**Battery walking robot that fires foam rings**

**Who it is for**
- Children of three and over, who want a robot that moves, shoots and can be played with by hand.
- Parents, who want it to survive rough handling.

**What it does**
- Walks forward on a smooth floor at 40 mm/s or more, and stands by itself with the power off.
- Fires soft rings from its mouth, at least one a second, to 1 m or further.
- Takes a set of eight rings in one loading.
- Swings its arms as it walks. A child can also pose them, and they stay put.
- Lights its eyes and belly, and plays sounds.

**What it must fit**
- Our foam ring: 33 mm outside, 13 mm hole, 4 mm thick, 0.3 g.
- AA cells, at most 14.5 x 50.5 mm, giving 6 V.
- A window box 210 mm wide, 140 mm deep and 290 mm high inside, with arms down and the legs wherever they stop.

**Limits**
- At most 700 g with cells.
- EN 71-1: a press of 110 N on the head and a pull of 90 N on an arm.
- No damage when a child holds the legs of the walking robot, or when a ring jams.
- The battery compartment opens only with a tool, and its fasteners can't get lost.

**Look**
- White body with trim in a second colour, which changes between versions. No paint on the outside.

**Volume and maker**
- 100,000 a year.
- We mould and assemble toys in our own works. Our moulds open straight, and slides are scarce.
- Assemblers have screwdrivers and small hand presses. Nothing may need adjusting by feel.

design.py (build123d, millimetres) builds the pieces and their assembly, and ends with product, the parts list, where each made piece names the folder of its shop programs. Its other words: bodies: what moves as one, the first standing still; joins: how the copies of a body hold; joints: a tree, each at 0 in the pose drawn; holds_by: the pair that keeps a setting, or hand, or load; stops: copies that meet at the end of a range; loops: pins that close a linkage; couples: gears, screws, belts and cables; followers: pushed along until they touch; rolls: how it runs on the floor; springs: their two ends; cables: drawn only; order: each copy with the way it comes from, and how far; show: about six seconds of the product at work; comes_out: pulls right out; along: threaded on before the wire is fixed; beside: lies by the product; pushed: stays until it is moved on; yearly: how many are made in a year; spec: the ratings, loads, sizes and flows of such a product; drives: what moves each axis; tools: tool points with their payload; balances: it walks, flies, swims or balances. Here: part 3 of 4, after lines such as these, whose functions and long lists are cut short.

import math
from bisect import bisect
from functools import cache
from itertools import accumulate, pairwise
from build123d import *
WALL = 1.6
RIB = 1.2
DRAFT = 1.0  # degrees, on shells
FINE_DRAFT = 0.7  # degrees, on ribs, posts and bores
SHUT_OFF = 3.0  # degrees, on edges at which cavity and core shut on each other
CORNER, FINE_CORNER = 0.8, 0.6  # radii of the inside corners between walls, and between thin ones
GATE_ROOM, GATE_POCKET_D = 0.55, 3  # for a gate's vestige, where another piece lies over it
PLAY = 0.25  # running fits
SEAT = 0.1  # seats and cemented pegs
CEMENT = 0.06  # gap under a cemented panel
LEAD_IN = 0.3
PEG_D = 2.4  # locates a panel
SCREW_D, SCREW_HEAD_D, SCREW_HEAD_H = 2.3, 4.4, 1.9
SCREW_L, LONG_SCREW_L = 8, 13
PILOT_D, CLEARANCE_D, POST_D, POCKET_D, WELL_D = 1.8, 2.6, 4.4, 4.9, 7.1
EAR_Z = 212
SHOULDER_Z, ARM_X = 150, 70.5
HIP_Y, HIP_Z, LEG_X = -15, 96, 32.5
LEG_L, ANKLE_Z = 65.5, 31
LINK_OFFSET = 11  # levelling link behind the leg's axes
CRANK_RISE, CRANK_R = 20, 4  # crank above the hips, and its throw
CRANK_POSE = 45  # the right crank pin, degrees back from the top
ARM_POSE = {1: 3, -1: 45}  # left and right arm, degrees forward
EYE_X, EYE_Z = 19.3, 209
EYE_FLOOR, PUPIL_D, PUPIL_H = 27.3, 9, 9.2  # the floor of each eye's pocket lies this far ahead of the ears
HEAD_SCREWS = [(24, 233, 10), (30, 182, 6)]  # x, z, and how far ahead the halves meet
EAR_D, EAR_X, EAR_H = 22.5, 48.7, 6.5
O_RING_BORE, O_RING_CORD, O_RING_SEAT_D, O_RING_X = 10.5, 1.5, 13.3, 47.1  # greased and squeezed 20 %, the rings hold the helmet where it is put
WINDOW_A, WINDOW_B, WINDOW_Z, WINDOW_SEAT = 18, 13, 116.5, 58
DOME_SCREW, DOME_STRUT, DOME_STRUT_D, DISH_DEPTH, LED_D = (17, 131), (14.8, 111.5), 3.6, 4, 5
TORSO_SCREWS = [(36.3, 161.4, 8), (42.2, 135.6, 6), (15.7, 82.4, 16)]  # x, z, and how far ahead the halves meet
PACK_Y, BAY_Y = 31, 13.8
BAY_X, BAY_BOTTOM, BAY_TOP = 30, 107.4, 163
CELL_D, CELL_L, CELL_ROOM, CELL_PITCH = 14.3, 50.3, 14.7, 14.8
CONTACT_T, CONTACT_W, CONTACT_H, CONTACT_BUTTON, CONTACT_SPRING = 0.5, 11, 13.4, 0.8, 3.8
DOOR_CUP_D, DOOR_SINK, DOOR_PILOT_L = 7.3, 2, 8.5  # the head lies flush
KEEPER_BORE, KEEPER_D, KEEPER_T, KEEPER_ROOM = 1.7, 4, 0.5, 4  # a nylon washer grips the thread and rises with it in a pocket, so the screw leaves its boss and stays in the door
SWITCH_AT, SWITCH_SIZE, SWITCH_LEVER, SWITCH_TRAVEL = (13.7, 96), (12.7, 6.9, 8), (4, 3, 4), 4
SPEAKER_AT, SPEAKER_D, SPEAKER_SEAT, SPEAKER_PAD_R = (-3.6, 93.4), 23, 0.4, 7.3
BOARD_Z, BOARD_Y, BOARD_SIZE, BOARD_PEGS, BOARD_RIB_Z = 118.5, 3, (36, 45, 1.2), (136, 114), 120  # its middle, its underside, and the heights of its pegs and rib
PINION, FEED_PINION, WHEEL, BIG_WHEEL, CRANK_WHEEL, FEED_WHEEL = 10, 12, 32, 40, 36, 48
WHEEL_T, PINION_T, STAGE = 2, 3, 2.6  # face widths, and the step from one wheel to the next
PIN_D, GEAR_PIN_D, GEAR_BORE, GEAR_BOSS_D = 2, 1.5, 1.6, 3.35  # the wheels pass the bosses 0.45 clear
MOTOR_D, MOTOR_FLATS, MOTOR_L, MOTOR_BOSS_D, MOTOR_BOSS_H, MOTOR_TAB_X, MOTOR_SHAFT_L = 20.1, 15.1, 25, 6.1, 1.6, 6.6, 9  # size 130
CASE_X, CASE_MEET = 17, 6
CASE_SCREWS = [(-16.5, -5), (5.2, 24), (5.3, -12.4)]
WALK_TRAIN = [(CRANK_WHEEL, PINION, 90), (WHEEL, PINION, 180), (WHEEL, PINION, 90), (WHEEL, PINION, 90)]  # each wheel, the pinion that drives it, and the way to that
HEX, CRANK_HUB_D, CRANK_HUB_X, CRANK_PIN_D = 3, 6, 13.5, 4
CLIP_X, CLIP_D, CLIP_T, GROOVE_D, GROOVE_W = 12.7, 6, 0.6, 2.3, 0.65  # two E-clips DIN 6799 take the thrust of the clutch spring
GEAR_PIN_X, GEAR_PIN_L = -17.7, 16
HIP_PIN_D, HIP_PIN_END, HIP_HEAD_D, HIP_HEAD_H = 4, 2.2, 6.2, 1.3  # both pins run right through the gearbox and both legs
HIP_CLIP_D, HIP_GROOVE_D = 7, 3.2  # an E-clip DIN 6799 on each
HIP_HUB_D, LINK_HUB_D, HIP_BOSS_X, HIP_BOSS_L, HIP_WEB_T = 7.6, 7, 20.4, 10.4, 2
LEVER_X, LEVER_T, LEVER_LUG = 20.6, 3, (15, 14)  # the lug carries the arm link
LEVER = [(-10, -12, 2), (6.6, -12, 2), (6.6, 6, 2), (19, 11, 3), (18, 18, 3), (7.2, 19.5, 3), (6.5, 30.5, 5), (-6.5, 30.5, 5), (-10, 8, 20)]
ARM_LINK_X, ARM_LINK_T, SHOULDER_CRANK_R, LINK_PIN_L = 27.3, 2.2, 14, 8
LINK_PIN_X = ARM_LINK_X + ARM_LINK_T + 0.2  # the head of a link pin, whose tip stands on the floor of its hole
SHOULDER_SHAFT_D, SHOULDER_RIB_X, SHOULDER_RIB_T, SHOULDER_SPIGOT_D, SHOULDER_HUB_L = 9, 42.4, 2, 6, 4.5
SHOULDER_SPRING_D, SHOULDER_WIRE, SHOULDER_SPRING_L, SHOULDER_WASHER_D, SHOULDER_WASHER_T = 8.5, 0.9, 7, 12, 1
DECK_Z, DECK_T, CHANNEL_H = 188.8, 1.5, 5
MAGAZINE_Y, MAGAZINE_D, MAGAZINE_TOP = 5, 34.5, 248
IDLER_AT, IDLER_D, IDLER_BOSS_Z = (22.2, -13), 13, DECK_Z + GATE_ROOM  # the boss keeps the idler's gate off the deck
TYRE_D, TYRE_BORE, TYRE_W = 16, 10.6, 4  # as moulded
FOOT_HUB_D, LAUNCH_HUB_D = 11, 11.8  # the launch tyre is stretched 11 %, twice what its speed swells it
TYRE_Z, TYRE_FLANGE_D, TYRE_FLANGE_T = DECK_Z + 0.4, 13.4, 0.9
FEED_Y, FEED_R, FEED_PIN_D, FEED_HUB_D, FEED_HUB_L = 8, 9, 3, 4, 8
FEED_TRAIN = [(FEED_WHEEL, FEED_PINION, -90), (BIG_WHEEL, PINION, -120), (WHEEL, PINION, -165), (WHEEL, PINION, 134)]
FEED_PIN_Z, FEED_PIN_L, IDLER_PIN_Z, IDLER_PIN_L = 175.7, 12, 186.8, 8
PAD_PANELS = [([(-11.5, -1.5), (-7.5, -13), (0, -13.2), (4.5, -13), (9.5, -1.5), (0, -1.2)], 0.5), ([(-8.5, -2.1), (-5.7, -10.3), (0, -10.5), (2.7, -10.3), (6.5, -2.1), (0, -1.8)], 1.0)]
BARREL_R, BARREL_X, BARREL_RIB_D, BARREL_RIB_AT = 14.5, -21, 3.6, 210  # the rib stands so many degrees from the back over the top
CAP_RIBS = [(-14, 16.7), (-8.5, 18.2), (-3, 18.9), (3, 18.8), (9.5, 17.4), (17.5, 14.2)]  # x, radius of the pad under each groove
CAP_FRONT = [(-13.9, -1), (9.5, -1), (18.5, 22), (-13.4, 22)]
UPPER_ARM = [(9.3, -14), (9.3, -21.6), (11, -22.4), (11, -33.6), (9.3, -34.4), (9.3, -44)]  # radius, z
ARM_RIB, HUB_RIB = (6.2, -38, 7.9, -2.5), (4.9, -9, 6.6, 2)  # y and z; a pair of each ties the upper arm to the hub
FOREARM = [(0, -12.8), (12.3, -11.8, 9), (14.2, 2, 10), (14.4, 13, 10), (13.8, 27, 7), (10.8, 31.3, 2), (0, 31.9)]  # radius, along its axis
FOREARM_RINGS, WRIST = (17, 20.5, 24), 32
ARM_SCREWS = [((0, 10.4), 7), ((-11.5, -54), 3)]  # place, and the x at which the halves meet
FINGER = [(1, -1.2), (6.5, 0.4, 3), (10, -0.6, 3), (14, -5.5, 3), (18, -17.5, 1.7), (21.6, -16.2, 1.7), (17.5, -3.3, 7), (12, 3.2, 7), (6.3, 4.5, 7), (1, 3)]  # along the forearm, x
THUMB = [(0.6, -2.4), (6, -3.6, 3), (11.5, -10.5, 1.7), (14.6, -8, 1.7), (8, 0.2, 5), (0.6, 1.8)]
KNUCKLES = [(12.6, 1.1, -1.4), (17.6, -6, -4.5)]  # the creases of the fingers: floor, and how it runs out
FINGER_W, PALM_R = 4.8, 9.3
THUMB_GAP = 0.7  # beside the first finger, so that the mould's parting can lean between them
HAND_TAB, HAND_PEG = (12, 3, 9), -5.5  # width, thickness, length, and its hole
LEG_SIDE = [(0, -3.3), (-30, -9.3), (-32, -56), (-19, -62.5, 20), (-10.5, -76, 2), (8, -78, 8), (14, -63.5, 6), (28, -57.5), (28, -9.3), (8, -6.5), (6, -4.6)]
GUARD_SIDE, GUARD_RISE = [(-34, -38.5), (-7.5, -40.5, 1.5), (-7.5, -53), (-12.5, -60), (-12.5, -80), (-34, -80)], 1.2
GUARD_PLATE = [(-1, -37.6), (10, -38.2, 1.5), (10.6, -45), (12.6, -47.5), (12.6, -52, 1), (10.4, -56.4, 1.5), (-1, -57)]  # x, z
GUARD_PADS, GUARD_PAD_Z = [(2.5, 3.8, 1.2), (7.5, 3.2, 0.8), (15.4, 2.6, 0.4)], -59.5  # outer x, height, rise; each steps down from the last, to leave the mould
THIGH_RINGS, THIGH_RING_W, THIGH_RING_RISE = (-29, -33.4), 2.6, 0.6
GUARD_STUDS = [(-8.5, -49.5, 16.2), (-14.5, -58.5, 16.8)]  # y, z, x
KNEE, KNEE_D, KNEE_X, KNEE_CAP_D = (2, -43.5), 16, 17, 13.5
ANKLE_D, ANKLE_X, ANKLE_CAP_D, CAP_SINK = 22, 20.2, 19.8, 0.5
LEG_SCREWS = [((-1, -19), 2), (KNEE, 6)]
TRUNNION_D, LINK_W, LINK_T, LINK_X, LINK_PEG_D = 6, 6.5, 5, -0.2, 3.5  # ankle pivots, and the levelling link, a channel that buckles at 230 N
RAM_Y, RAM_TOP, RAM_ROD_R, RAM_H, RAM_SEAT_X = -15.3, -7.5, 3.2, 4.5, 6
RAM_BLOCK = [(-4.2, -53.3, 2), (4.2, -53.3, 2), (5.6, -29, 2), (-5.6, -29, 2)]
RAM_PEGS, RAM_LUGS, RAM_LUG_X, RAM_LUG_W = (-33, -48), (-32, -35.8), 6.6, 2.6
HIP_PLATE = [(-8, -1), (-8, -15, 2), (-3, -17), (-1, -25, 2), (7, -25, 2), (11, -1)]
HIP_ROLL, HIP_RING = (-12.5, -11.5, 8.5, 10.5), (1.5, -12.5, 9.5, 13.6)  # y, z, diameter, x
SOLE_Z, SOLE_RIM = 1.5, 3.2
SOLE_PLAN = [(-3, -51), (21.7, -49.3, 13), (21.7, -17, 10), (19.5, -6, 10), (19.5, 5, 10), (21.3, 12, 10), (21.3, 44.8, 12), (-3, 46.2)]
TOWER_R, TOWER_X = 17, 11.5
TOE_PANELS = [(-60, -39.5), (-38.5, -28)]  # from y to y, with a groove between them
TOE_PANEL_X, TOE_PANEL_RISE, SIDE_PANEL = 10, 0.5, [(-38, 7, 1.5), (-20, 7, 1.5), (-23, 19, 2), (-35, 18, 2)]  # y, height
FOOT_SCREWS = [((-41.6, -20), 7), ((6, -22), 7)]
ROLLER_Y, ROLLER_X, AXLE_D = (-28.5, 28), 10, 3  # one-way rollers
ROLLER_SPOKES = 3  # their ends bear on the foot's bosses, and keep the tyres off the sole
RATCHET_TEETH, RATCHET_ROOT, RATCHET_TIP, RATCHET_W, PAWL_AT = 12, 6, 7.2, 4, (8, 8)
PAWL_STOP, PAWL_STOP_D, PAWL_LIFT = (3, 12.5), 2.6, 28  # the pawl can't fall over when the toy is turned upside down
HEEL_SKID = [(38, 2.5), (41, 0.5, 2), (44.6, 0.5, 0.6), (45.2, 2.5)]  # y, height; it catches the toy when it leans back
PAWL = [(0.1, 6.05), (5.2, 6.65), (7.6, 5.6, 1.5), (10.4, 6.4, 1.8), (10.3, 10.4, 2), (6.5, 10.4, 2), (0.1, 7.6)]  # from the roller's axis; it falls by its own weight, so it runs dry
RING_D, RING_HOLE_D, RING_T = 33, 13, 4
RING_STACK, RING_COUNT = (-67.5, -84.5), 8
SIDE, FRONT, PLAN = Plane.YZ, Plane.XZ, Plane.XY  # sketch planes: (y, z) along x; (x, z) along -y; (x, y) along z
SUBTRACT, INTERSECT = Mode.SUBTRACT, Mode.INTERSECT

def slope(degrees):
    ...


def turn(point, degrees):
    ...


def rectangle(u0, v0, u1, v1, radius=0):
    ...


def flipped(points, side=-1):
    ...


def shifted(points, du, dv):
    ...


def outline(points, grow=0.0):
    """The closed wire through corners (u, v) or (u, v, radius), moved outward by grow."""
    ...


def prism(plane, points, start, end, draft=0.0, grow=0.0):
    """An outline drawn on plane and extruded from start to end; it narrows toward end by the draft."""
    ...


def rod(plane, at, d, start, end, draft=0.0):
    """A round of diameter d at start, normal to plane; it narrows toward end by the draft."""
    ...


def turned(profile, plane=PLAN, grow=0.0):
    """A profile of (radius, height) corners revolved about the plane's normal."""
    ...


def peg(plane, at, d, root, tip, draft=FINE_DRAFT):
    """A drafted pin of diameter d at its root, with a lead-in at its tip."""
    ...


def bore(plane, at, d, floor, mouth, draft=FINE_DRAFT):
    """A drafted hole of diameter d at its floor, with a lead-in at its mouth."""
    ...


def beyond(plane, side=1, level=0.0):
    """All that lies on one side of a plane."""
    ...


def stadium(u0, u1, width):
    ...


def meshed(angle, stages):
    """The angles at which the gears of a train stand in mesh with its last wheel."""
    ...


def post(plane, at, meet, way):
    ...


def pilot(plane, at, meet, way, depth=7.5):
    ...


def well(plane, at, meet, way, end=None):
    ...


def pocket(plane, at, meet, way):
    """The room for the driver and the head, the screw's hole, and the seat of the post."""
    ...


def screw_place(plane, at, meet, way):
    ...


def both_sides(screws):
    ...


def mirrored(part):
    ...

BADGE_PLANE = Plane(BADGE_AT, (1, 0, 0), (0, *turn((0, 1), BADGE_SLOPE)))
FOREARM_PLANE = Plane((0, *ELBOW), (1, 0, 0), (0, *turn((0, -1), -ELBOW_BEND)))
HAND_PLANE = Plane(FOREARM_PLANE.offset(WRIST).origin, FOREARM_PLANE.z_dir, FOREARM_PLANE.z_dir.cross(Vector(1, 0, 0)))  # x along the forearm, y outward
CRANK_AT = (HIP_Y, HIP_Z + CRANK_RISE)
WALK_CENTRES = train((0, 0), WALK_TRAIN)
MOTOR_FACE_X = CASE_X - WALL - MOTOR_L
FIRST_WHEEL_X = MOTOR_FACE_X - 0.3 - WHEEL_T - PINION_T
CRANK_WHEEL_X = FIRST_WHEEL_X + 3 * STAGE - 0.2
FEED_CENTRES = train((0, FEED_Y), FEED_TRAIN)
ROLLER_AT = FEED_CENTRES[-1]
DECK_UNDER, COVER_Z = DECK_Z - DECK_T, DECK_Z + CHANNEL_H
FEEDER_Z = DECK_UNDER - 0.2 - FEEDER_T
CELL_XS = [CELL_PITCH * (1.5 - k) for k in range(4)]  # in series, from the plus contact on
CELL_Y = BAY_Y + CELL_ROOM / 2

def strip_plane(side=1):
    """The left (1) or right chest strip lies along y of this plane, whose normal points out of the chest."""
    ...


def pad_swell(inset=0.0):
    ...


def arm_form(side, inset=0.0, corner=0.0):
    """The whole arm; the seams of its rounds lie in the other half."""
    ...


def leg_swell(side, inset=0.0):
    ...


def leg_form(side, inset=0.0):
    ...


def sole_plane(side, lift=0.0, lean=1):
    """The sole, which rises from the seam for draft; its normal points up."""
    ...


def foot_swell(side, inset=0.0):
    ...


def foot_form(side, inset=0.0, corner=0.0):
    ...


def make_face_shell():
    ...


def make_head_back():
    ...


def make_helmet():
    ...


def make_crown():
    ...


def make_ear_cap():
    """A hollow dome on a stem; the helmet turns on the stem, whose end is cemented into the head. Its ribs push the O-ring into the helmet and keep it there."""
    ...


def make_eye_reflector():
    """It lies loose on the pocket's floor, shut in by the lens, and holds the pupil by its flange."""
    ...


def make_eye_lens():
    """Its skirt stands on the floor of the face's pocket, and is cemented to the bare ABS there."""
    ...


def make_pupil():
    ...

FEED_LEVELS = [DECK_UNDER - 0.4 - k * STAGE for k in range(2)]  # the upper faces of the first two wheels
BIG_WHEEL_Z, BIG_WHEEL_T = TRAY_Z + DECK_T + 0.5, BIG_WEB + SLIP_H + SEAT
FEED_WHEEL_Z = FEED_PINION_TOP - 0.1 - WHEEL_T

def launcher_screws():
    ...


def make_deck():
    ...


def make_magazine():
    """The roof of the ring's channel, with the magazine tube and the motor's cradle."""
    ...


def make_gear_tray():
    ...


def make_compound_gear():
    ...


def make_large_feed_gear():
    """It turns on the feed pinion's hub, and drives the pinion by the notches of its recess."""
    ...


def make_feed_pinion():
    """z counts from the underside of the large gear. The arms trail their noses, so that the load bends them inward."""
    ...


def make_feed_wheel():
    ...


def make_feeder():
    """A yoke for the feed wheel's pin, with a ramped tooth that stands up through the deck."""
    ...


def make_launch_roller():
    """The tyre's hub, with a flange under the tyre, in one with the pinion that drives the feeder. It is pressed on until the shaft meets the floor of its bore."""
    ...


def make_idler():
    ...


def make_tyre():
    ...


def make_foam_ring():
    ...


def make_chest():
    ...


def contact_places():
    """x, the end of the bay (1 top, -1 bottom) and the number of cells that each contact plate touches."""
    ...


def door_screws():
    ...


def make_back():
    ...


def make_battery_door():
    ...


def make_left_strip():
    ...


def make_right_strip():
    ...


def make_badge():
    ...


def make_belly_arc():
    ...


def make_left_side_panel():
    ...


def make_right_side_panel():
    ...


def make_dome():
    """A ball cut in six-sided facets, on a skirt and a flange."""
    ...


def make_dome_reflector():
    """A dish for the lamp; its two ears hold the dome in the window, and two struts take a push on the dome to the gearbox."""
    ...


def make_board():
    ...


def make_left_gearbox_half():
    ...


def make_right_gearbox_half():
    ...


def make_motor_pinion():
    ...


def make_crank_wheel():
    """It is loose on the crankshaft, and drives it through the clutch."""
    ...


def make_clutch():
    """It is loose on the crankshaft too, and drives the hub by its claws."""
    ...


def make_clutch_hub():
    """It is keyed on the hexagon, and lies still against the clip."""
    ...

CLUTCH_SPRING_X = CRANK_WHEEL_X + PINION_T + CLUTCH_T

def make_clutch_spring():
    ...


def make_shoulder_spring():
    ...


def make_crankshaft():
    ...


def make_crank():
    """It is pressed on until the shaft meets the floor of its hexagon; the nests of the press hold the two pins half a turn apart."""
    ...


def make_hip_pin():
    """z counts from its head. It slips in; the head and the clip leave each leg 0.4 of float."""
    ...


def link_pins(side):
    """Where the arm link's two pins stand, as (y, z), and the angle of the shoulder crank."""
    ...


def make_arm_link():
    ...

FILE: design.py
@cache
def make_shoulder_shaft():
    """z counts from the middle of the torso. The arm turns stiffly on its end, under a spring."""
    plate, arm = ARM_LINK_X - 0.2 - LEVER_T, ARM_X + BARREL_X
    end = arm + SHOULDER_HUB_L + SHOULDER_SPRING_L
    with BuildPart() as shaft:
        add(prism(PLAN, [(-6.6, -6.6, 6.3), (4, -6.6, 6), (SHOULDER_CRANK_R + 3, -2.8, 2.5), (SHOULDER_CRANK_R + 3, 2.8, 2.5), (4, 6.6, 6), (-6.6, 6.6, 6.3)], plate, plate + LEVER_T, DRAFT))
        add(rod(PLAN, (SHOULDER_CRANK_R, 0), 5, plate, LEVER_X))
        add(rod(PLAN, (0, 0), 12.2, plate + LEVER_T, SHOULDER_RIB_X - PLAY, DRAFT))
        add(rod(PLAN, (0, 0), SHOULDER_SHAFT_D, SHOULDER_RIB_X - PLAY, arm, FINE_DRAFT))
        add(peg(PLAN, (0, 0), SHOULDER_SPIGOT_D, arm, end))
        add([rod(PLAN, (0, 0), d, plate, top, FINE_DRAFT) for d, top in ((8.6, SHOULDER_RIB_X - 2), (5.4, arm - 2), (3.4, end - 8.5))], mode=SUBTRACT)
        add(pilot(PLAN, (0, 0), end, -1, 9), mode=SUBTRACT)
        add(bore(PLAN, (SHOULDER_CRANK_R, 0), PIN_D - 0.04, LINK_PIN_X - LINK_PIN_L, plate + LEVER_T, 0), mode=SUBTRACT)
    return shaft.part


# Arms: two shells from the shoulder to the wrist, with the elbow moulded bent

def shell_fittings(screws, side):
    """Posts in the outer half, wells in the inner one."""
    return [(post if side > 0 else well)(SIDE, at, meet, 1) for at, meet in screws]


def shell_holes(screws, side, depth=7.5):
    return [cut for at, meet in screws for cut in ([pilot(SIDE, at, meet, 1, depth)] if side > 0 else pocket(SIDE, at, meet, 1))]


def arm_openings():
    """The slot for the hand's tab, and the hole for the shoulder cap's peg."""
    width, thickness, _ = HAND_TAB
    return [prism(HAND_PLANE, rectangle(-3, -thickness / 2 - SEAT, 0.05, thickness / 2 + SEAT), -width / 2 - SEAT, width / 2 + SEAT), rod(PLAN, (0, 0), PEG_D + SEAT, 16, 21)]


def arm_half(side):
    wrist, tab = tuple(HAND_PLANE.from_local_coords((HAND_PEG, 0)))[1:], HAND_TAB[1] / 2 + SEAT
    hand_boss = rod(SIDE, wrist, 4.2 if side < 0 else 3.2, side * tab, side * 20, -FINE_DRAFT)
    spring_seat = BARREL_X + SHOULDER_HUB_L
    sleeve = spring_seat + SHOULDER_SPRING_L - 0.3  # it meets the washer when the arm is pulled
    hub = [rod(SIDE, (0, 0), SHOULDER_WASHER_D, sleeve, BARREL_X, -FINE_DRAFT), prism(SIDE, rectangle(-2.3, 5, 2.3, 8.2), sleeve - 1, BARREL_X, -FINE_DRAFT)] if side < 0 else []
    tops = [(ARM_RIB, 0.3 * side), *([(HUB_RIB, sleeve - 1)] if side < 0 else [])]
    ribs = [prism(SIDE, flipped(rectangle(*rib), way), top, 25 * side, -FINE_DRAFT) for rib, top in tops for way in (1, -1)]
    along = Plane(FOREARM_PLANE.origin, (-side, 0, 0), FOREARM_PLANE.z_dir)
    cuff_r, cuff_top, cuff_bottom = UPPER_ARM[2][0], UPPER_ARM[1][1], UPPER_ARM[4][1]
    with BuildPart() as arm:
        add(arm_form(side))
        add([pad_swell(-rise) & prism(FRONT, panel, -30, 30) & rod(SIDE, (0, 0), 50, -3 * side, 30 * side) for panel, rise in PAD_PANELS])
        add(beyond(SIDE, -side), mode=SUBTRACT)
        if side < 0:
            add(rod(SIDE, turn((BARREL_R - 0.4, 0), BARREL_RIB_AT), BARREL_RIB_D, BARREL_X + 0.4, -10, -DRAFT))
        for k in range(-5, 6):  # the flutes beside the seam are shallower, so that they leave the mould
            flute = [(cuff_r - (0.4 if abs(k) < 4 else 0.2), 0), *((cuff_r + (0.3 if abs(k) < 4 else 0), way * 1.4) for way in (-1, 1))]
            add(prism(PLAN, [turn(p, 90 - 90 * side + 16 * k) for p in flute], cuff_top, cuff_bottom), mode=SUBTRACT)
        add([turned([(FOREARM[3][0] - 0.5 - (t - 13) / 20, t), (16, t - 1.4), (16, t + 1.4)], along) for t in FOREARM_RINGS], mode=SUBTRACT)
        add(arm_form(side, WALL, CORNER).cut(*shell_fittings(ARM_SCREWS, side), hand_boss, *hub, *ribs), mode=SUBTRACT)
        if side > 0:
            add(peg(SIDE, wrist, PEG_D, 2, -4))
        else:
            add([well(SIDE, at, meet, 1, 0) for at, meet in ARM_SCREWS])
            add([bore(SIDE, (0, 0), SHOULDER_SPIGOT_D + 0.15, spring_seat, BARREL_X, 0), bore(SIDE, (0, 0), SHOULDER_SPRING_D + 0.4, spring_seat, sleeve)], mode=SUBTRACT)
            add(bore(SIDE, wrist, PEG_D - 0.1, -10, -tab), mode=SUBTRACT)
        add(shell_holes(ARM_SCREWS, side, 8) + [cut & rod(SIDE, (0, 0), 300, -9, 9) for cut in arm_openings()], mode=SUBTRACT)
    return arm.part


@cache
def make_left_outer_arm():
    return arm_half(1)


@cache
def make_left_inner_arm():
    return arm_half(-1)


@cache
def make_right_outer_arm():
    return mirrored(make_left_outer_arm())


@cache
def make_right_inner_arm():
    return mirrored(make_left_inner_arm())


@cache
def make_shoulder_cap():
    crests = [(x, radius + 1.25) for x, radius in CAP_RIBS]
    with BuildPart() as cap:
        with BuildSketch(Plane((0, 0, 0), (1, 0, 0), (0, 1, 0))):
            with BuildLine():
                for a, b in zip(crests, crests[1:]):
                    SagittaArc(a, b, 0.9)
                Polyline(crests[-1], (crests[-1][0], 0), (crests[0][0], 0), crests[0])
            make_face()
        revolve(axis=Axis.X)
        add(prism(FRONT, CAP_FRONT, -30, 30), mode=INTERSECT)
        add(pad_swell(-CEMENT), mode=SUBTRACT)
        add(rod(PLAN, (0, 0), PEG_D, 19.6, 17.2))
    return cap.part


@cache
def make_left_hand():
    """x runs along the forearm, y outward, z toward the thumb."""
    width, thickness, length = HAND_TAB
    digits = [(FINGER, -1.9, 1.5, 0.75), (FINGER, -0.9, 0.75, 0.75), (FINGER, 0.1, 0.75, 0.75), (FINGER, 1.1, 0.75, 1.5), (THUMB, 2.1, 1.5, 1.5)]  # place, and how far each side is rounded
    with BuildPart() as hand:
        add(turned([(0, 0.05), (PALM_R, 0.3), (PALM_R - 2, 2.2), (0, 2.6)], Plane((0, 0, 0), (0, 0, -1), (1, 0, 0))))
        add(prism(PLAN, rectangle(-length, -thickness / 2, 1, thickness / 2), -width / 2, width / 2))
        add(rod(PLAN, (3, 0), 3.2, 2, 2.1 * FINGER_W))
        for points, place, low, high in digits:
            sections = ((THUMB_GAP * (points is THUMB) - FINGER_W / 2, -low), (0, 0.1), (FINGER_W / 2, -high))
            add(Solid.make_loft([PLAN.offset(FINGER_W * place + z) * outline(points, grow) for z, grow in sections]))
        add([prism(PLAN, [(x, y), (x - 0.2, y + 3), (x + 4, y + 3), (x + 4, y + rise)], -3 * FINGER_W, 1.6 * FINGER_W) for x, y, rise in KNUCKLES], mode=SUBTRACT)
        add(rod(FRONT, (HAND_PEG, 0), PEG_D + SEAT, -5, 5), mode=SUBTRACT)
    return hand.part


@cache
def make_right_hand():
    return mirrored(make_left_hand())


# Legs: two shells; the inner one carries the slotted lever

def ram_zone(side, low, high):
    """A band across the front of the leg, whose ends lean so that the mould shuts on them."""
    return prism(SIDE, rectangle(-40, low, 0, high), side * (RAM_SEAT_X + 1), -2 * side, -SHUT_OFF)


def ram_seat(side):
    return prism(SIDE, rectangle(-50, -60, RAM_Y - CEMENT, 0), -side, side * RAM_SEAT_X, -FINE_DRAFT) & ram_zone(side, RAM_BLOCK[0][1] - 0.3, 5)


def ram_holes():
    return [rod(FRONT, (0, z), PEG_D + SEAT, 12, 20) for z in RAM_PEGS]


def hip_roll_core(grow=0.0):
    return rod(SIDE, (HIP_ROLL[0] + 0.8, HIP_ROLL[1]), 4 + 2 * grow, -1, HIP_ROLL[3] - WALL + grow, DRAFT)


def cap_gate_pockets(side, grow=0.0):
    """Under the knee cap and the ankle cap, for their gates."""
    return [rod(SIDE, at, GATE_POCKET_D + 2 * grow, side * (x - CAP_SINK - GATE_ROOM - grow), side * x, -SHUT_OFF) for at, x in ((KNEE, KNEE_X), ((0, -LEG_L), ANKLE_X))]


def tapered(end, z, height):
    """A band that runs outward from the seam, and narrows by the draft to its rounded end."""
    half = height / 2 - (end + 2) * slope(DRAFT)
    return [(-2, z - height / 2), (end, z - half, 0.8), (end, z + half, 0.8), (-2, z + height / 2)]

def leg_half(side):
    ankle, lever_x, lug_x = (0, -LEG_L), LEVER_X - LEG_X, ARM_LINK_X - 0.2 - LEG_X
    hub = rod(SIDE, ankle, TRUNNION_D + 3.2, side * (TOWER_X + PLAY), side * 25, -DRAFT)
    seat_wall = prism(SIDE, rectangle(-40, RAM_BLOCK[0][1] - 0.3, RAM_Y, -46), -2 * side, 7.5 * side, -DRAFT, 1.3)
    raised = [prism(SIDE, GUARD_SIDE, -2 * side, 30 * side, DRAFT), *([prism(SIDE, HIP_PLATE, 6, 30, DRAFT)] if side > 0 else [])]
    pads = [(tapered(x, GUARD_PAD_Z, height), rise) for x, height, rise in GUARD_PADS]
    with BuildPart() as leg:
        add(leg_form(side))
        add([leg_swell(side, -GUARD_RISE) & zone for zone in raised])
        add([leg_swell(side, -GUARD_RISE - rise) & prism(FRONT, flipped(plate, side), 8, 34) for plate, rise in [(GUARD_PLATE, 0.9), *pads]])
        add([leg_swell(side, -THIGH_RING_RISE) & prism(FRONT, flipped(tapered(20, z, THIGH_RING_W), side), -30, 30) for z in THIGH_RINGS])
        add([rod(SIDE, (y, z), 3.6, side * x, side * 8, -3) for y, z, x in GUARD_STUDS])
        if side > 0:
            add(rod(SIDE, HIP_ROLL[:2], HIP_ROLL[2], HIP_ROLL[3], 1, -DRAFT))
            add(rod(SIDE, HIP_RING[:2], HIP_RING[2], HIP_RING[3], 11, -3) - rod(SIDE, HIP_RING[:2], HIP_RING[2] - 3.6, HIP_RING[3], 11, 3))
        add(prism(SIDE, LEG_SIDE, 0, 30 * side, FINE_DRAFT), mode=INTERSECT)
        add(leg_form(side, WALL).cut(*shell_fittings(LEG_SCREWS, side), hub, seat_wall), mode=SUBTRACT)
        if side > 0:
            add(hip_roll_core(), mode=SUBTRACT)
        add([ram_seat(side), *ram_holes()], mode=SUBTRACT)
        add([rod(SIDE, at, d + 2 * SEAT, side * (x - CAP_SINK), side * 30) for at, d, x in ((KNEE, KNEE_CAP_D, KNEE_X), (ankle, ANKLE_CAP_D, ANKLE_X))], mode=SUBTRACT)
        add(cap_gate_pockets(side), mode=SUBTRACT)
        add(bore(SIDE, ankle, TRUNNION_D + 0.1, side * (ANKLE_X - CAP_SINK - GATE_ROOM - RIB), side * (TOWER_X + PLAY)), mode=SUBTRACT)
        if side < 0:
            add([well(SIDE, at, meet, 1, 0) for at, meet in LEG_SCREWS])
            with BuildSketch(SIDE.offset(lever_x)):
                add(Face(outline(LEVER)))
                with Locations((0, CRANK_RISE)):
                    SlotCenterToCenter(2 * CRANK_R + 0.4, CRANK_PIN_D + PLAY, rotation=90, mode=SUBTRACT)
            extrude(amount=LEVER_T)
            (_, well_z), _ = LEG_SCREWS[0]
            add(prism(SIDE, rectangle(-HIP_WEB_T / 2, well_z + POCKET_D / 2 + 0.4, HIP_WEB_T / 2, -2.6), LINK_X - 0.3, lever_x + 1.3, -FINE_DRAFT))  # a web ties the hub to the screw well
            add([rod(SIDE, (0, 0), HIP_HUB_D, lever_x + LEVER_T, LINK_X, FINE_DRAFT), rod(SIDE, LEVER_LUG, 5, lever_x + LEVER_T, lug_x, DRAFT)])
            add([bore(SIDE, (0, 0), HIP_PIN_D + SEAT, lever_x + LEVER_T / 2, mouth) for mouth in (lever_x, LINK_X)], mode=SUBTRACT)
            add(bore(SIDE, LEVER_LUG, PIN_D - 0.04, LINK_PIN_X - LINK_PIN_L - LEG_X, lug_x, 0), mode=SUBTRACT)
        add(shell_holes(LEG_SCREWS, side), mode=SUBTRACT)
    return leg.part


@cache
def make_left_outer_leg():
    return leg_half(1)


@cache
def make_left_inner_leg():
    return leg_half(-1)


@cache
def make_right_outer_leg():
    return mirrored(make_left_outer_leg())


@cache
def make_right_inner_leg():
    return mirrored(make_left_inner_leg())


@cache
def make_shin_ram():
    """The piston on the shin: y counts from the hip, z from its flat back."""
    r, top = RAM_ROD_R, RAM_BLOCK[2][1]
    ribs = [point for k in range(7) for point in ((r - 0.5, top + 0.6 + 2 * k), (r, top + 1.6 + 2 * k))]
    with BuildPart() as ram:
        add(turned([(0, top - 2), (r - 0.5, top - 2), *ribs, (r, RAM_TOP, r - 0.3), (0, RAM_TOP)], Plane((0, 0, 0), (0, 0, -1), (0, 1, 0))))
        add(beyond(PLAN, -1), mode=SUBTRACT)
        add(Solid.make_loft([PLAN.offset(z) * outline(RAM_BLOCK, grow) for z, grow in ((0, 0), (RAM_H - 1.2, -0.2), (RAM_H, -1.3))], ruled=True))
        add([prism(PLAN, rectangle(-RAM_LUG_X, y - RAM_LUG_W / 2, RAM_LUG_X, y + RAM_LUG_W / 2, 0.8), 0, RAM_H / 2, 3) for y in RAM_LUGS])
        add(prism(PLAN, RAM_BLOCK, 0, RAM_H - WALL, 3, -1.5), mode=SUBTRACT)
        add([peg(PLAN, (0, y), PEG_D, RAM_H - 1, -2) for y in RAM_PEGS])
    return ram.part


def round_cap(d, height):
    """A domed disc with a ring and a slot, like the head of a large screw."""
    r = d / 2
    with BuildPart() as cap:
        add(turned([(0, 0), (r, 0), (r - 0.1, height - 0.7, 0.8), (r * 0.62, height - 0.2), (r * 0.56, height - 0.6), (r * 0.5, height - 0.1), (0, height)]))
        add(prism(PLAN, stadium(-r * 0.33, r * 0.33, 1.2), height - 0.6, height + 1), mode=SUBTRACT)
    return cap.part


@cache
def make_knee_cap():
    return round_cap(KNEE_CAP_D, 2)


@cache
def make_ankle_cap():
    return round_cap(ANKLE_CAP_D, 2.6)


@cache
def make_level_link():
    hub_l, end = LEG_X + LINK_X - LEVER_X, LINK_HUB_D / 2 + 0.2
    with BuildPart() as link:
        add(prism(PLAN, rectangle(0, -LINK_W / 2, LEG_L, LINK_W / 2), 0, LINK_T, FINE_DRAFT))
        add(prism(PLAN, rectangle(end, WALL - LINK_W / 2, LEG_L - end, LINK_W / 2 - WALL, 1), WALL, LINK_T, -FINE_DRAFT), mode=SUBTRACT)
        add([rod(PLAN, (x, 0), LINK_HUB_D + 0.2, 0, length, FINE_DRAFT) for x, length in ((0, hub_l), (LEG_L, LINK_T))])
        for x, d, length in ((0, HIP_PIN_D + SEAT, hub_l), (LEG_L, LINK_PEG_D + SEAT, LINK_T)):
            add([bore(PLAN, (x, 0), d, length / 2, mouth) for mouth in (0, length)], mode=SUBTRACT)
    return link.part


# Feet: two shells round two rollers, each of which a pawl stops from rolling back

ROLLER_Z = TYRE_D / 2 - ANKLE_Z


def foot_openings(side):
    """The windows for the rollers, and the slot for the levelling link."""
    windows = [prism(SIDE, rectangle(y - 7.6, -ANKLE_Z - 2, y + 7.6, SOLE_Z + WALL + 1 - ANKLE_Z), -side, side * (ROLLER_X + 0.6), SHUT_OFF) for y in ROLLER_Y]
    slot = rectangle(LINK_OFFSET - 7.4, 1, TOWER_R + 1, TOWER_R + 1)
    return [*windows, prism(SIDE, slot, 0.4 if side > 0 else LINK_X - LINK_T - 0.5, -side, -SHUT_OFF)]


def trunnion_core(side, grow=0.0):
    return rod(SIDE, (0, 0), 3.4 + 2 * grow, -side, side * (TOWER_X + 3.6 + grow), DRAFT)


def foot_half(side):
    rollers = [(y, ROLLER_Z) for y in ROLLER_Y]
    pawls, link = [(y + PAWL_AT[0], z + PAWL_AT[1]) for y, z in rollers], (LINK_OFFSET, 0)
    pawl_x, link_x = side * (RATCHET_W / 2 + 0.1), LINK_X + 0.2 if side > 0 else LINK_X - LINK_T - 0.2
    bosses = [*(rod(SIDE, at, AXLE_D + 3, side * (ROLLER_X + 0.3), side * 25, -FINE_DRAFT) for at in rollers),
              *(rod(SIDE, at, 4.1 if side < 0 else 3.2, pawl_x, side * 25, -FINE_DRAFT) for at in pawls), rod(SIDE, link, LINK_PEG_D + (2.4 if side < 0 else 0.6), link_x, side * 15, -DRAFT)]
    bosses += [rod(SIDE, (y + PAWL_STOP[0], z + PAWL_STOP[1]), PAWL_STOP_D, 0.05, 25, -FINE_DRAFT) for y, z in rollers if side > 0]
    rim = prism(PLAN, flipped(SOLE_PLAN, side), -ANKLE_Z, 10 - ANKLE_Z).cut(beyond(sole_plane(side), -1), beyond(sole_plane(side, SOLE_RIM, -1)))
    panels = [*(prism(PLAN, flipped(rectangle(-2, front, TOE_PANEL_X, back), side), SOLE_Z + 2 - ANKLE_Z, 10) for front, back in TOE_PANELS),
              prism(SIDE, shifted(SIDE_PANEL, 0, -ANKLE_Z), side * 14, side * 30, DRAFT)]
    raised = foot_swell(side, -TOE_PANEL_RISE)
    with BuildPart() as foot:
        add(foot_form(side))
        add([raised & zone for zone in panels])
        add([rim, prism(SIDE, shifted(HEEL_SKID, 0, -ANKLE_Z), 0, side * 7, DRAFT), peg(SIDE, (0, 0), TRUNNION_D, side * (TOWER_X - 1), side * (TOWER_X + 5))])
        add(beyond(SIDE, -side), mode=SUBTRACT)
        add(foot_form(side, WALL, CORNER).cut(*shell_fittings(FOOT_SCREWS, side), *bosses), mode=SUBTRACT)
        add(foot_openings(side), mode=SUBTRACT)
        add([trunnion_core(side), *(bore(SIDE, at, AXLE_D + 0.15, side * (ROLLER_X + 7.6), side * (ROLLER_X + 0.3)) for at in rollers)], mode=SUBTRACT)
        if side > 0:
            add([*(peg(SIDE, at, PIN_D + 0.05, pawl_x, -4.5) for at in pawls), peg(SIDE, link, LINK_PEG_D, link_x + 0.5, LINK_X - LINK_T - 3.4)])
        else:
            add([well(SIDE, at, meet, 1, 0) for at, meet in FOOT_SCREWS])
            add([*(bore(SIDE, at, PIN_D - 0.1, -10, pawl_x) for at in pawls), bore(SIDE, link, LINK_PEG_D - 0.15, link_x - 4, link_x)], mode=SUBTRACT)
        add(shell_holes(FOOT_SCREWS, side), mode=SUBTRACT)
    return foot.part


@cache
def make_left_outer_foot():
    return foot_half(1)


@cache
def make_left_inner_foot():
    return foot_half(-1)


@cache
def make_right_outer_foot():
    return mirrored(make_left_outer_foot())


@cache
def make_right_inner_foot():
    return mirrored(make_left_inner_foot())


@cache
def make_foot_roller():
    step = 360 / RATCHET_TEETH
    ratchet = [turn((0, radius), step * k + lead) for k in range(RATCHET_TEETH) for radius, lead in ((RATCHET_ROOT, 0), (RATCHET_TIP, 0), (RATCHET_TIP, 2.5))]
    seat, shoulder = FOOT_HUB_D / 2, ROLLER_X - TYRE_W
    with BuildPart() as roller:
        add(prism(PLAN, ratchet, RATCHET_W / 2, -RATCHET_W / 2, FINE_DRAFT))
        for plane in (PLAN, Plane((0, 0, 0), (1, 0, 0), (0, 0, -1))):
            add(turned([(0, 0), (seat + 0.44, 0), (seat + 0.33, shoulder), (seat + 0.04, shoulder), (seat - 0.03, ROLLER_X - LEAD_IN), (seat - 0.25, ROLLER_X), (0, ROLLER_X)], plane))
            add(rod(plane, (0, 0), 2 * seat - 2.4, ROLLER_X, 1, DRAFT), mode=SUBTRACT)
            add(peg(plane, (0, 0), AXLE_D + 0.3, 0, ROLLER_X + 4.3))
            spoke = prism(plane, rectangle(0, -RIB / 2, seat - 0.6, RIB / 2), 1, ROLLER_X, FINE_DRAFT)
            with PolarLocations(0, ROLLER_SPOKES):
                add(spoke)
    return roller.part


@cache
def make_pawl():
    with BuildPart() as pawl:
        with BuildSketch():
            add(Face(outline(shifted(PAWL, -PAWL_AT[0], -PAWL_AT[1]))))
            Circle((PIN_D + PLAY) / 2, mode=SUBTRACT)
        extrude(amount=RATCHET_W / 2 - 0.1, both=True)
    return pawl.part


# Bought parts

def make_screw(length):
    r, head = SCREW_D / 2, SCREW_HEAD_D / 2
    with BuildPart() as screw:
        add(turned([(0, -length), (0.25, -length), (r, 0.8 * SCREW_D - length), (r, 0), (head, 0), (head, 1.1), (1.45, SCREW_HEAD_H), (0, SCREW_HEAD_H)]))
        with Locations((0, 0, SCREW_HEAD_H)):
            Box(2.4, 0.5, 1.6, mode=SUBTRACT)
            Box(0.5, 2.4, 1.6, mode=SUBTRACT)
    return screw.part


def make_dowel(length):
    with BuildPart() as dowel:
        Cylinder(GEAR_PIN_D / 2, length, align=(Align.CENTER, Align.CENTER, Align.MIN))
        chamfer(dowel.edges().filter_by(GeomType.CIRCLE), 0.15)
    return dowel.part


def make_washer(bore, d, thickness):
    with BuildPart() as washer:
        Cylinder(d / 2, thickness, align=(Align.CENTER, Align.CENTER, Align.MIN))
        Hole(bore / 2)
    return washer.part


def make_clip(d, groove):
    with BuildPart() as clip:
        with BuildSketch():
            Circle(d / 2)
            Circle(groove / 2, mode=SUBTRACT)
            Rectangle(d, 0.84 * groove, align=(Align.MAX, Align.CENTER), mode=SUBTRACT)
        extrude(amount=CLIP_T)
    return clip.part


def make_o_ring():
    with BuildPart() as ring:
        Torus((O_RING_BORE + O_RING_CORD) / 2, O_RING_CORD / 2)
    return ring.part


def make_grooved_pin():
    with BuildPart() as pin:
        add(turned([(0, -LINK_PIN_L), (0.76, -LINK_PIN_L), (PIN_D / 2, 0.6 - LINK_PIN_L), (PIN_D / 2, 0), (1.75, 0), (1.6, 1.2, 1.1), (0, 1.2)]))
    return pin.part


def make_motor():
    with BuildPart() as motor:
        for less, top, length in ((0, 0, MOTOR_L - 5), (1, 5 - MOTOR_L, 5)):  # can and end cap
            with BuildSketch(Plane.XY.offset(top)):
                Circle((MOTOR_D - less) / 2)
                Rectangle(MOTOR_D + 1, MOTOR_FLATS - less, mode=INTERSECT)
            extrude(amount=-length)
        fillet(motor.edges().group_by(Axis.Z)[-1], FINE_CORNER)  # the drawn edge of the can
        add([rod(PLAN, (0, 0), MOTOR_BOSS_D, 0, MOTOR_BOSS_H), rod(PLAN, (0, 0), MOTOR_BOSS_D, -MOTOR_L, -MOTOR_L - 1.5)])
        add(rod(PLAN, (0, 0), PIN_D + 0.04, -2.6, 3), mode=SUBTRACT)
        with Locations((-MOTOR_TAB_X, 0, -MOTOR_L), (MOTOR_TAB_X, 0, -MOTOR_L)):
            Box(0.4, 2, 3, align=(Align.CENTER, Align.CENTER, Align.MAX))
    return motor.part


def make_motor_shaft():
    with BuildPart() as shaft:
        add(rod(PLAN, (0, 0), PIN_D, -2.5, MOTOR_SHAFT_L))
        chamfer(shaft.edges().group_by(Axis.Z)[-1], 0.2)
    return shaft.part


def make_led():
    with BuildPart() as led:
        add(turned([(0, 0), (2.9, 0), (2.9, 1), (LED_D / 2, 1), (LED_D / 2, 8.6, 2.4), (0, 8.6)]))
        with Locations((-1.25, 0, 0), (1.25, 0, 0)):
            Box(0.5, 0.5, 4, align=(Align.CENTER, Align.CENTER, Align.MAX))
    return led.part


def make_cell():
    r = CELL_D / 2
    with BuildPart() as cell:
        add(turned([(0, 0), (r, 0, 0.45), (r, CELL_L - 1.2, 0.45), (2.55, CELL_L - 1.2), (2.55, CELL_L), (0, CELL_L)]))
    return cell.part


def make_contact(button_x=None, spring_x=None):
    """A nickel-plated plate with a button for a cell's plus, a conical spring for its minus, or both; one of one cell has a solder tag.

    The spring is 8 high when free, and is drawn as a cell squeezes it.
    """
    double = button_x is not None and spring_x is not None
    with BuildPart() as contact:
        with BuildSketch():
            RectangleRounded(CONTACT_W + double * CELL_PITCH, CONTACT_H, 1)
            if not double:
                with Locations((0, -CONTACT_H / 2)):
                    Rectangle(3, 9)
        extrude(amount=CONTACT_T)
        if button_x is not None:
            add(rod(PLAN, (button_x, 0), 5, CONTACT_T, CONTACT_T + CONTACT_BUTTON, 40))
        if spring_x is not None:
            add(rod(PLAN, (spring_x, 0), 7, CONTACT_T, CONTACT_T + CONTACT_SPRING, 22) - rod(PLAN, (spring_x, 0), 5.8, CONTACT_T, CONTACT_T + CONTACT_SPRING, 22))
    return contact.part


def make_switch():
    length, width, height = SWITCH_SIZE
    with BuildPart() as switch:
        Box(length, width, height, align=(Align.CENTER, Align.CENTER, Align.MIN))
        with Locations((0, 0, height)):
            Box(SWITCH_LEVER[0] + SWITCH_TRAVEL + 0.2, SWITCH_LEVER[1] + 0.2, 2, mode=SUBTRACT)
        with GridLocations(4.7, 0, 3, 1):
            Box(1.2, 0.4, 3.2, align=(Align.CENTER, Align.CENTER, Align.MAX))
    return switch.part


def make_switch_lever():
    with BuildPart() as lever:
        with Locations((-SWITCH_TRAVEL / 2, 0, SWITCH_SIZE[2] - 0.95)):
            Box(*SWITCH_LEVER[:2], SWITCH_LEVER[2] + 0.95, align=(Align.CENTER, Align.CENTER, Align.MIN))
    return lever.part


def make_speaker():
    r = SPEAKER_D / 2
    with BuildPart() as speaker:
        add(turned([(0, -4.5), (5.5, -4.5, 0.5), (5.5, -2.8), (r - 2.4, -2.8), (r - 2.1, -1.1), (r, -1.1), (r, 0), (r - 1.8, 0), (r - 1.8, -0.5), (4, -1.6), (0, -0.7)]))
        with Locations((0, -SPEAKER_PAD_R, -2.8)):
            Box(5, 2.6, 0.7, align=(Align.CENTER, Align.CENTER, Align.MAX))  # solder pads
    return speaker.part



def leg_swing(side):
    """Degrees about x by which the crank pin in its slot turns the left (1) or right (-1) leg."""
    back, up = turn((0, -side * CRANK_R), -CRANK_POSE)
    return -math.degrees(math.atan2(back, CRANK_RISE + up))


def leg_place(side):
    return Location((side * LEG_X, HIP_Y, HIP_Z), (leg_swing(side), 0, 0))


def foot_place(side):
    back, up = turn((0, -LEG_L), leg_swing(side))
    return Location((side * LEG_X, HIP_Y + back, HIP_Z + up))


def arm_place(side):
    return Location((side * ARM_X, 0, SHOULDER_Z), (-ARM_POSE[side], 0, 0))


def hand_place(side):
    return arm_place(side) * Plane(HAND_PLANE.origin, HAND_PLANE.x_dir * side, HAND_PLANE.z_dir).location


def eye_place(side):
    return Plane((side * EYE_X, -EYE_FLOOR, EYE_Z), (side, 0, 0), (0, -1, 0)).location


def across(x, at=(0, 0), way=1, angle=0):
    """The place of a piece whose axis lies along x; angle runs from the back toward the top."""
    return Plane((x, *at), (0, *turn((1, 0), angle)), (way, 0, 0)).location


def upright(at, z, way=1, angle=0):
    return Plane((*at, z), (*turn((1, 0), angle), 0), (0, 0, way)).location


def facing(at, y, way):
    """The place of a piece whose axis points forward (-1) or backward (1)."""
    return Plane((at[0], y, at[1]), (1, 0, 0), (0, way, 0)).location


def limb_screw(side, at, meet):
    return across(side * (meet - WALL), at, -side)


def link_place(side):
    lower, upper, _ = link_pins(side)
    return across(side * ARM_LINK_X, lower, side, math.degrees(math.atan2(upper[1] - lower[1], upper[0] - lower[0])))


SIDES = (1, -1)  # left, right
CRANK_ANGLE = 90 - CRANK_POSE
WALK_AXES, WALK_ANGLES = shifted(WALK_CENTRES, *CRANK_AT), meshed(CRANK_ANGLE, WALK_TRAIN)
FEED_ANGLES = meshed(90, FEED_TRAIN)
SPIGOT_END = ARM_X + BARREL_X + SHOULDER_HUB_L + SHOULDER_SPRING_L
CELL_END = CONTACT_T + CONTACT_BUTTON + CELL_L  # from the wall of its plus to its minus
INNER_BACK = PACK_Y - WALL


if __name__ == "__main__":
    screw, long_screw = make_screw(SCREW_L), make_screw(LONG_SCREW_L)
    motor, motor_shaft, led, cell = make_motor(), make_motor_shaft(), make_led(), make_cell()
    link_contact = make_contact(-CELL_PITCH / 2, CELL_PITCH / 2)
    walk_motor, launch_motor = across(MOTOR_FACE_X, WALK_AXES[4], -1), upright(ROLLER_AT, COVER_Z + DECK_T, -1)
    switch_place = facing(SWITCH_AT, INNER_BACK - SWITCH_SIZE[2], 1) * Rot(Z=-90)
    assembly = Compound(children=[
        Location() * make_chest(),  # Chest-1
        Location() * make_back(),  # Back-1
        *[screw_place(FRONT, at, meet, 1) * screw for at, meet in both_sides(TORSO_SCREWS)],  # Torso screw
        strip_plane(1).location * make_left_strip(),  # Left strip-1
        strip_plane(-1).location * make_right_strip(),  # Right strip-1
        BADGE_PLANE.location * make_badge(),  # Badge-1
        Location() * make_belly_arc(),  # Belly arc-1
        Location() * make_left_side_panel(),  # Left side panel-1
        Location() * make_right_side_panel(),  # Right side panel-1
        Location() * make_dome(),  # Dome-1
        Location() * make_dome_reflector(),  # Dome reflector-1
        *[screw_place(FRONT, (side * DOME_SCREW[0], DOME_SCREW[1]), WINDOW_SEAT - RIB, 1) * screw for side in SIDES],  # Reflector screw
        facing((0, WINDOW_Z), 2 * RIB + DISH_DEPTH + 1 - WINDOW_SEAT, -1) * led,  # Dome LED-1
        Location() * make_battery_door(),  # Battery door-1
        *[facing(at, PACK_Y - DOOR_SINK, 1) * long_screw for at in door_screws()],  # Door screw
        *[facing(at, INNER_BACK - DOOR_SINK - KEEPER_ROOM, 1) * make_washer(KEEPER_BORE, KEEPER_D, KEEPER_T) for at in door_screws()],  # Door screw washer
        *[upright((x, CELL_Y), BAY_TOP if end > 0 else BAY_BOTTOM, -end) * link_contact for x, end, _ in contact_places()[:3]],  # Link contact
        upright((CELL_XS[0], CELL_Y), BAY_BOTTOM) * make_contact(button_x=0),  # Plus contact-1
        upright((CELL_XS[3], CELL_Y), BAY_BOTTOM) * make_contact(spring_x=0),  # Minus contact-1
        *[(upright((x, CELL_Y), BAY_TOP - CELL_END) if k % 2 else upright((x, CELL_Y), BAY_BOTTOM + CELL_END, -1)) * cell for k, x in enumerate(CELL_XS)],  # Cell
        switch_place * make_switch(),  # Switch-1
        switch_place * make_switch_lever(),  # Switch lever-1
        facing(SPEAKER_AT, INNER_BACK + SPEAKER_SEAT, 1) * make_speaker(),  # Speaker-1
        facing((0, BOARD_Z), BOARD_Y, 1) * Rot(Z=180) * make_board(),  # Board-1

        Location((0, *CRANK_AT)) * make_left_gearbox_half(),  # Left gearbox half-1
        Location((0, *CRANK_AT)) * make_right_gearbox_half(),  # Right gearbox half-1
        *[screw_place(SIDE, at, CASE_MEET, 1) * screw for at in shifted(CASE_SCREWS, *CRANK_AT)],  # Gearbox screw
        walk_motor * motor,  # Walking motor-1
        walk_motor * motor_shaft,  # Walking motor shaft-1
        across(FIRST_WHEEL_X - 0.2, WALK_AXES[4], 1, WALK_ANGLES[4]) * make_motor_pinion(),  # Motor pinion-1
        *[across(FIRST_WHEEL_X + k * STAGE, WALK_AXES[3 - k], 1, WALK_ANGLES[3 - k]) * make_compound_gear() for k in range(3)],  # Walking gear
        *[across(GEAR_PIN_X, WALK_AXES[3 - k]) * make_dowel(GEAR_PIN_L) for k in range(3)],  # Walking gear pin
        across(CRANK_WHEEL_X, CRANK_AT, 1, CRANK_ANGLE) * make_crank_wheel(),  # Crank wheel-1
        across(CRANK_WHEEL_X + PINION_T, CRANK_AT, 1, CRANK_ANGLE) * make_clutch(),  # Clutch-1
        across(CLUTCH_SPRING_X, CRANK_AT) * make_clutch_spring(),  # Clutch spring-1
        across(CLIP_X, CRANK_AT, -1, CRANK_ANGLE) * make_clutch_hub(),  # Clutch hub-1
        across(0, CRANK_AT, 1, CRANK_ANGLE) * make_crankshaft(),  # Crankshaft-1
        *[across(side * CLIP_X, CRANK_AT, side) * make_clip(CLIP_D, GROOVE_D) for side in SIDES],  # Clutch clip
        *[across(side * (CASE_X + PLAY), CRANK_AT, side, CRANK_ANGLE + 90 + 90 * side) * make_crank() for side in SIDES],  # Crank
        *[across(LEG_X, (HIP_Y + back, HIP_Z)) * make_hip_pin() for back in (0, LINK_OFFSET)],  # Hip pin
        *[across(-LEG_X, (HIP_Y + back, HIP_Z), -1, 90) * make_clip(HIP_CLIP_D, HIP_GROOVE_D) for back in (0, LINK_OFFSET)],  # Hip clip

        leg_place(1) * make_left_outer_leg(),  # Left outer leg-1
        leg_place(1) * make_left_inner_leg(),  # Left inner leg-1
        leg_place(-1) * make_right_outer_leg(),  # Right outer leg-1
        leg_place(-1) * make_right_inner_leg(),  # Right inner leg-1
        *[leg_place(side) * limb_screw(side, at, meet) * screw for side in SIDES for at, meet in LEG_SCREWS],  # Leg screw
        *[leg_place(side) * facing((0, 0), RAM_Y - CEMENT, -1) * make_shin_ram() for side in SIDES],  # Shin ram
        *[leg_place(side) * across(way * (KNEE_X - CAP_SINK), KNEE, way) * make_knee_cap() for side in SIDES for way in SIDES],  # Knee cap
        *[leg_place(side) * across(way * (ANKLE_X - CAP_SINK), (0, -LEG_L), way) * make_ankle_cap() for side in SIDES for way in SIDES],  # Ankle cap
        *[across(side * (LEG_X + LINK_X), (HIP_Y + LINK_OFFSET, HIP_Z), -side, leg_swing(side) - 90) * make_level_link() for side in SIDES],  # Level link
        foot_place(1) * make_left_outer_foot(),  # Left outer foot-1
        foot_place(1) * make_left_inner_foot(),  # Left inner foot-1
        foot_place(-1) * make_right_outer_foot(),  # Right outer foot-1
        foot_place(-1) * make_right_inner_foot(),  # Right inner foot-1
        *[foot_place(side) * limb_screw(side, at, meet) * screw for side in SIDES for at, meet in FOOT_SCREWS],  # Foot screw
        *[foot_place(side) * across(0, (y, ROLLER_Z)) * make_foot_roller() for side in SIDES for y in ROLLER_Y],  # Foot roller
        *[foot_place(side) * across(way * ROLLER_X, (y, ROLLER_Z), -way) * make_tyre() for side in SIDES for y in ROLLER_Y for way in SIDES],  # Foot tyre
        *[foot_place(side) * across(0, (y + PAWL_AT[0], ROLLER_Z + PAWL_AT[1])) * make_pawl() for side in SIDES for y in ROLLER_Y],  # Pawl

        *[link_place(side) * make_arm_link() for side in SIDES],  # Arm link
        *[across(side * LINK_PIN_X, at, side) * make_grooved_pin() for side in SIDES for at in link_pins(side)[:2]],  # Link pin
        *[across(0, (0, SHOULDER_Z), side, link_pins(side)[2]) * make_shoulder_shaft() for side in SIDES],  # Shoulder shaft
        *[across(side * SPIGOT_END, (0, SHOULDER_Z), -side) * make_shoulder_spring() for side in SIDES],  # Shoulder spring
        *[across(side * SPIGOT_END, (0, SHOULDER_Z), side) * make_washer(3.2, SHOULDER_WASHER_D, SHOULDER_WASHER_T) for side in SIDES],  # Shoulder washer
        *[across(side * (SPIGOT_END + SHOULDER_WASHER_T), (0, SHOULDER_Z), side) * screw for side in SIDES],  # Shoulder screw
        arm_place(1) * make_left_outer_arm(),  # Left outer arm-1
        arm_place(1) * make_left_inner_arm(),  # Left inner arm-1
        arm_place(-1) * make_right_outer_arm(),  # Right outer arm-1
        arm_place(-1) * make_right_inner_arm(),  # Right inner arm-1
        *[arm_place(side) * limb_screw(side, at, meet) * screw for side in SIDES for at, meet in ARM_SCREWS],  # Arm screw
        *[arm_place(side) * Rot(Z=90 - 90 * side) * make_shoulder_cap() for side in SIDES],  # Shoulder cap
        hand_place(1) * make_left_hand(),  # Left hand-1
        hand_place(-1) * make_right_hand(),  # Right hand-1

        Location() * make_face_shell(),  # Face shell-1
        Location() * make_head_back(),  # Head back-1
        *[screw_place(FRONT, at, meet, 1) * screw for at, meet in both_sides(HEAD_SCREWS)],  # Head screw
        Location() * make_helmet(),  # Helmet-1
        Location() * make_crown(),  # Crown-1
        *[across(side * EAR_X, (0, EAR_Z), side) * make_ear_cap() for side in SIDES],  # Ear cap
        *[across(side * O_RING_X, (0, EAR_Z), side) * make_o_ring() for side in SIDES],  # Ear O-ring
        *[eye_place(side) * make_eye_reflector() for side in SIDES],  # Eye reflector
        *[eye_place(side) * make_eye_lens() for side in SIDES],  # Eye lens
        *[eye_place(side) * make_pupil() for side in SIDES],  # Pupil
        *[eye_place(side) * Pos(Z=-1) * led for side in SIDES],  # Eye LED
        Location() * make_deck(),  # Deck-1
        Location() * make_magazine(),  # Magazine-1
        Location() * make_gear_tray(),  # Gear tray-1
        *[upright(at, COVER_Z + DECK_T) * long_screw for at in launcher_screws()],  # Launcher screw
        launch_motor * motor,  # Launch motor-1
        launch_motor * motor_shaft,  # Launch motor shaft-1
        upright(ROLLER_AT, TYRE_Z, 1, FEED_ANGLES[4]) * make_launch_roller(),  # Launch roller-1
        upright(ROLLER_AT, TYRE_Z) * make_tyre(),  # Launch tyre-1
        upright(IDLER_AT, IDLER_BOSS_Z + SEAT) * make_idler(),  # Idler-1
        upright(IDLER_AT, IDLER_PIN_Z) * make_dowel(IDLER_PIN_L),  # Idler pin-1

        *[upright(FEED_CENTRES[3 - k], FEED_LEVELS[k], -1, FEED_ANGLES[3 - k]) * make_compound_gear() for k in range(2)],  # Feed gear
        upright(FEED_CENTRES[1], BIG_WHEEL_Z, 1, FEED_ANGLES[1]) * make_large_feed_gear(),  # Large feed gear-1
        upright(FEED_CENTRES[1], BIG_WHEEL_Z, 1, FEED_ANGLES[1]) * make_feed_pinion(),  # Feed pinion-1
        *[upright(FEED_CENTRES[3 - k], FEED_PIN_Z) * make_dowel(FEED_PIN_L) for k in range(3)],  # Feed gear pin
        upright(FEED_CENTRES[0], FEED_WHEEL_Z, 1, FEED_ANGLES[0]) * make_feed_wheel(),  # Feed wheel-1
        upright((0, FEED_Y + FEED_R), FEEDER_Z) * make_feeder(),  # Feeder-1
        upright((0, MAGAZINE_Y), DECK_Z) * make_foam_ring(),  # Loaded ring-1
        *[upright(RING_STACK, k * RING_T) * make_foam_ring() for k in range(RING_COUNT)],  # Foam ring
    ])


WHITE, BLUE, BLACK, NATURAL = "#f4f4f0 plastic", "#1550b4 plastic", "black plastic", "#ece8dc plastic"
POM = "acetal (POM)"
X_AXIS, Y_AXIS, Z_AXIS = [1, 0, 0], [0, 1, 0], [0, 0, 1]
HAND_NAMES = {1: "Left", -1: "Right"}
HIP_SWING = math.degrees(math.asin(CRANK_R / CRANK_RISE))
MESH_EFFICIENCY = 0.9
MOTORS = {"Walking motor": (9000, 8000, 0.0007, 0.0036), "Launch motor": (18000, 15000, 0.0008, 0.005)}  # rpm free and at work; N m rated and stalled
SLIPS = {"Walking motor": 0.13, "Launch motor": 0.022 * FEED_WHEEL / FEED_PINION * MESH_EFFICIENCY}  # N m that each clutch lets through to the last wheel
SWITCH_NAME = "slide switch SPDT, 12.7 x 6.9, 4 mm travel, lever 4, 3 A"
POWER_LEAD = 1.2


def made(material, finish, *names):
    return {name: {"folder": name.lower().replace(" ", "_"), "material": material, "finish": finish} for name in names}


def bought(name, *names, **more):
    return {piece: {"bought": name, **more} for piece in names}


def copies(name, count):
    return [f"{name}-{k + 1}" for k in range(count)]


def of(side, name, count=1):
    """The copies of a piece that belong to the left (1) or right (-1) side."""
    return copies(name, 2 * count)[::side][:count][::side]


def shells(side, limb):
    return [f"{HAND_NAMES[side]} {half} {limb}-1" for half in ("outer", "inner")]


def hinge(name, on, moves, at, axis=X_AXIS, **more):
    return {"name": name, "type": "hinge", "on": on, "moves": moves, "at": [round(v, 3) for v in at], "axis": axis, **more}


def put(names, way=None, travel=40, **more):
    return {"put": [names] if isinstance(names, str) else names, **({"from": list(way), "travel": travel} if way else {}), **more}


def group(name, *steps):
    return {"group": name, "steps": list(steps)}


def in_foot(side, y, z):
    return list(foot_place(side).position + Vector(0, y, z))
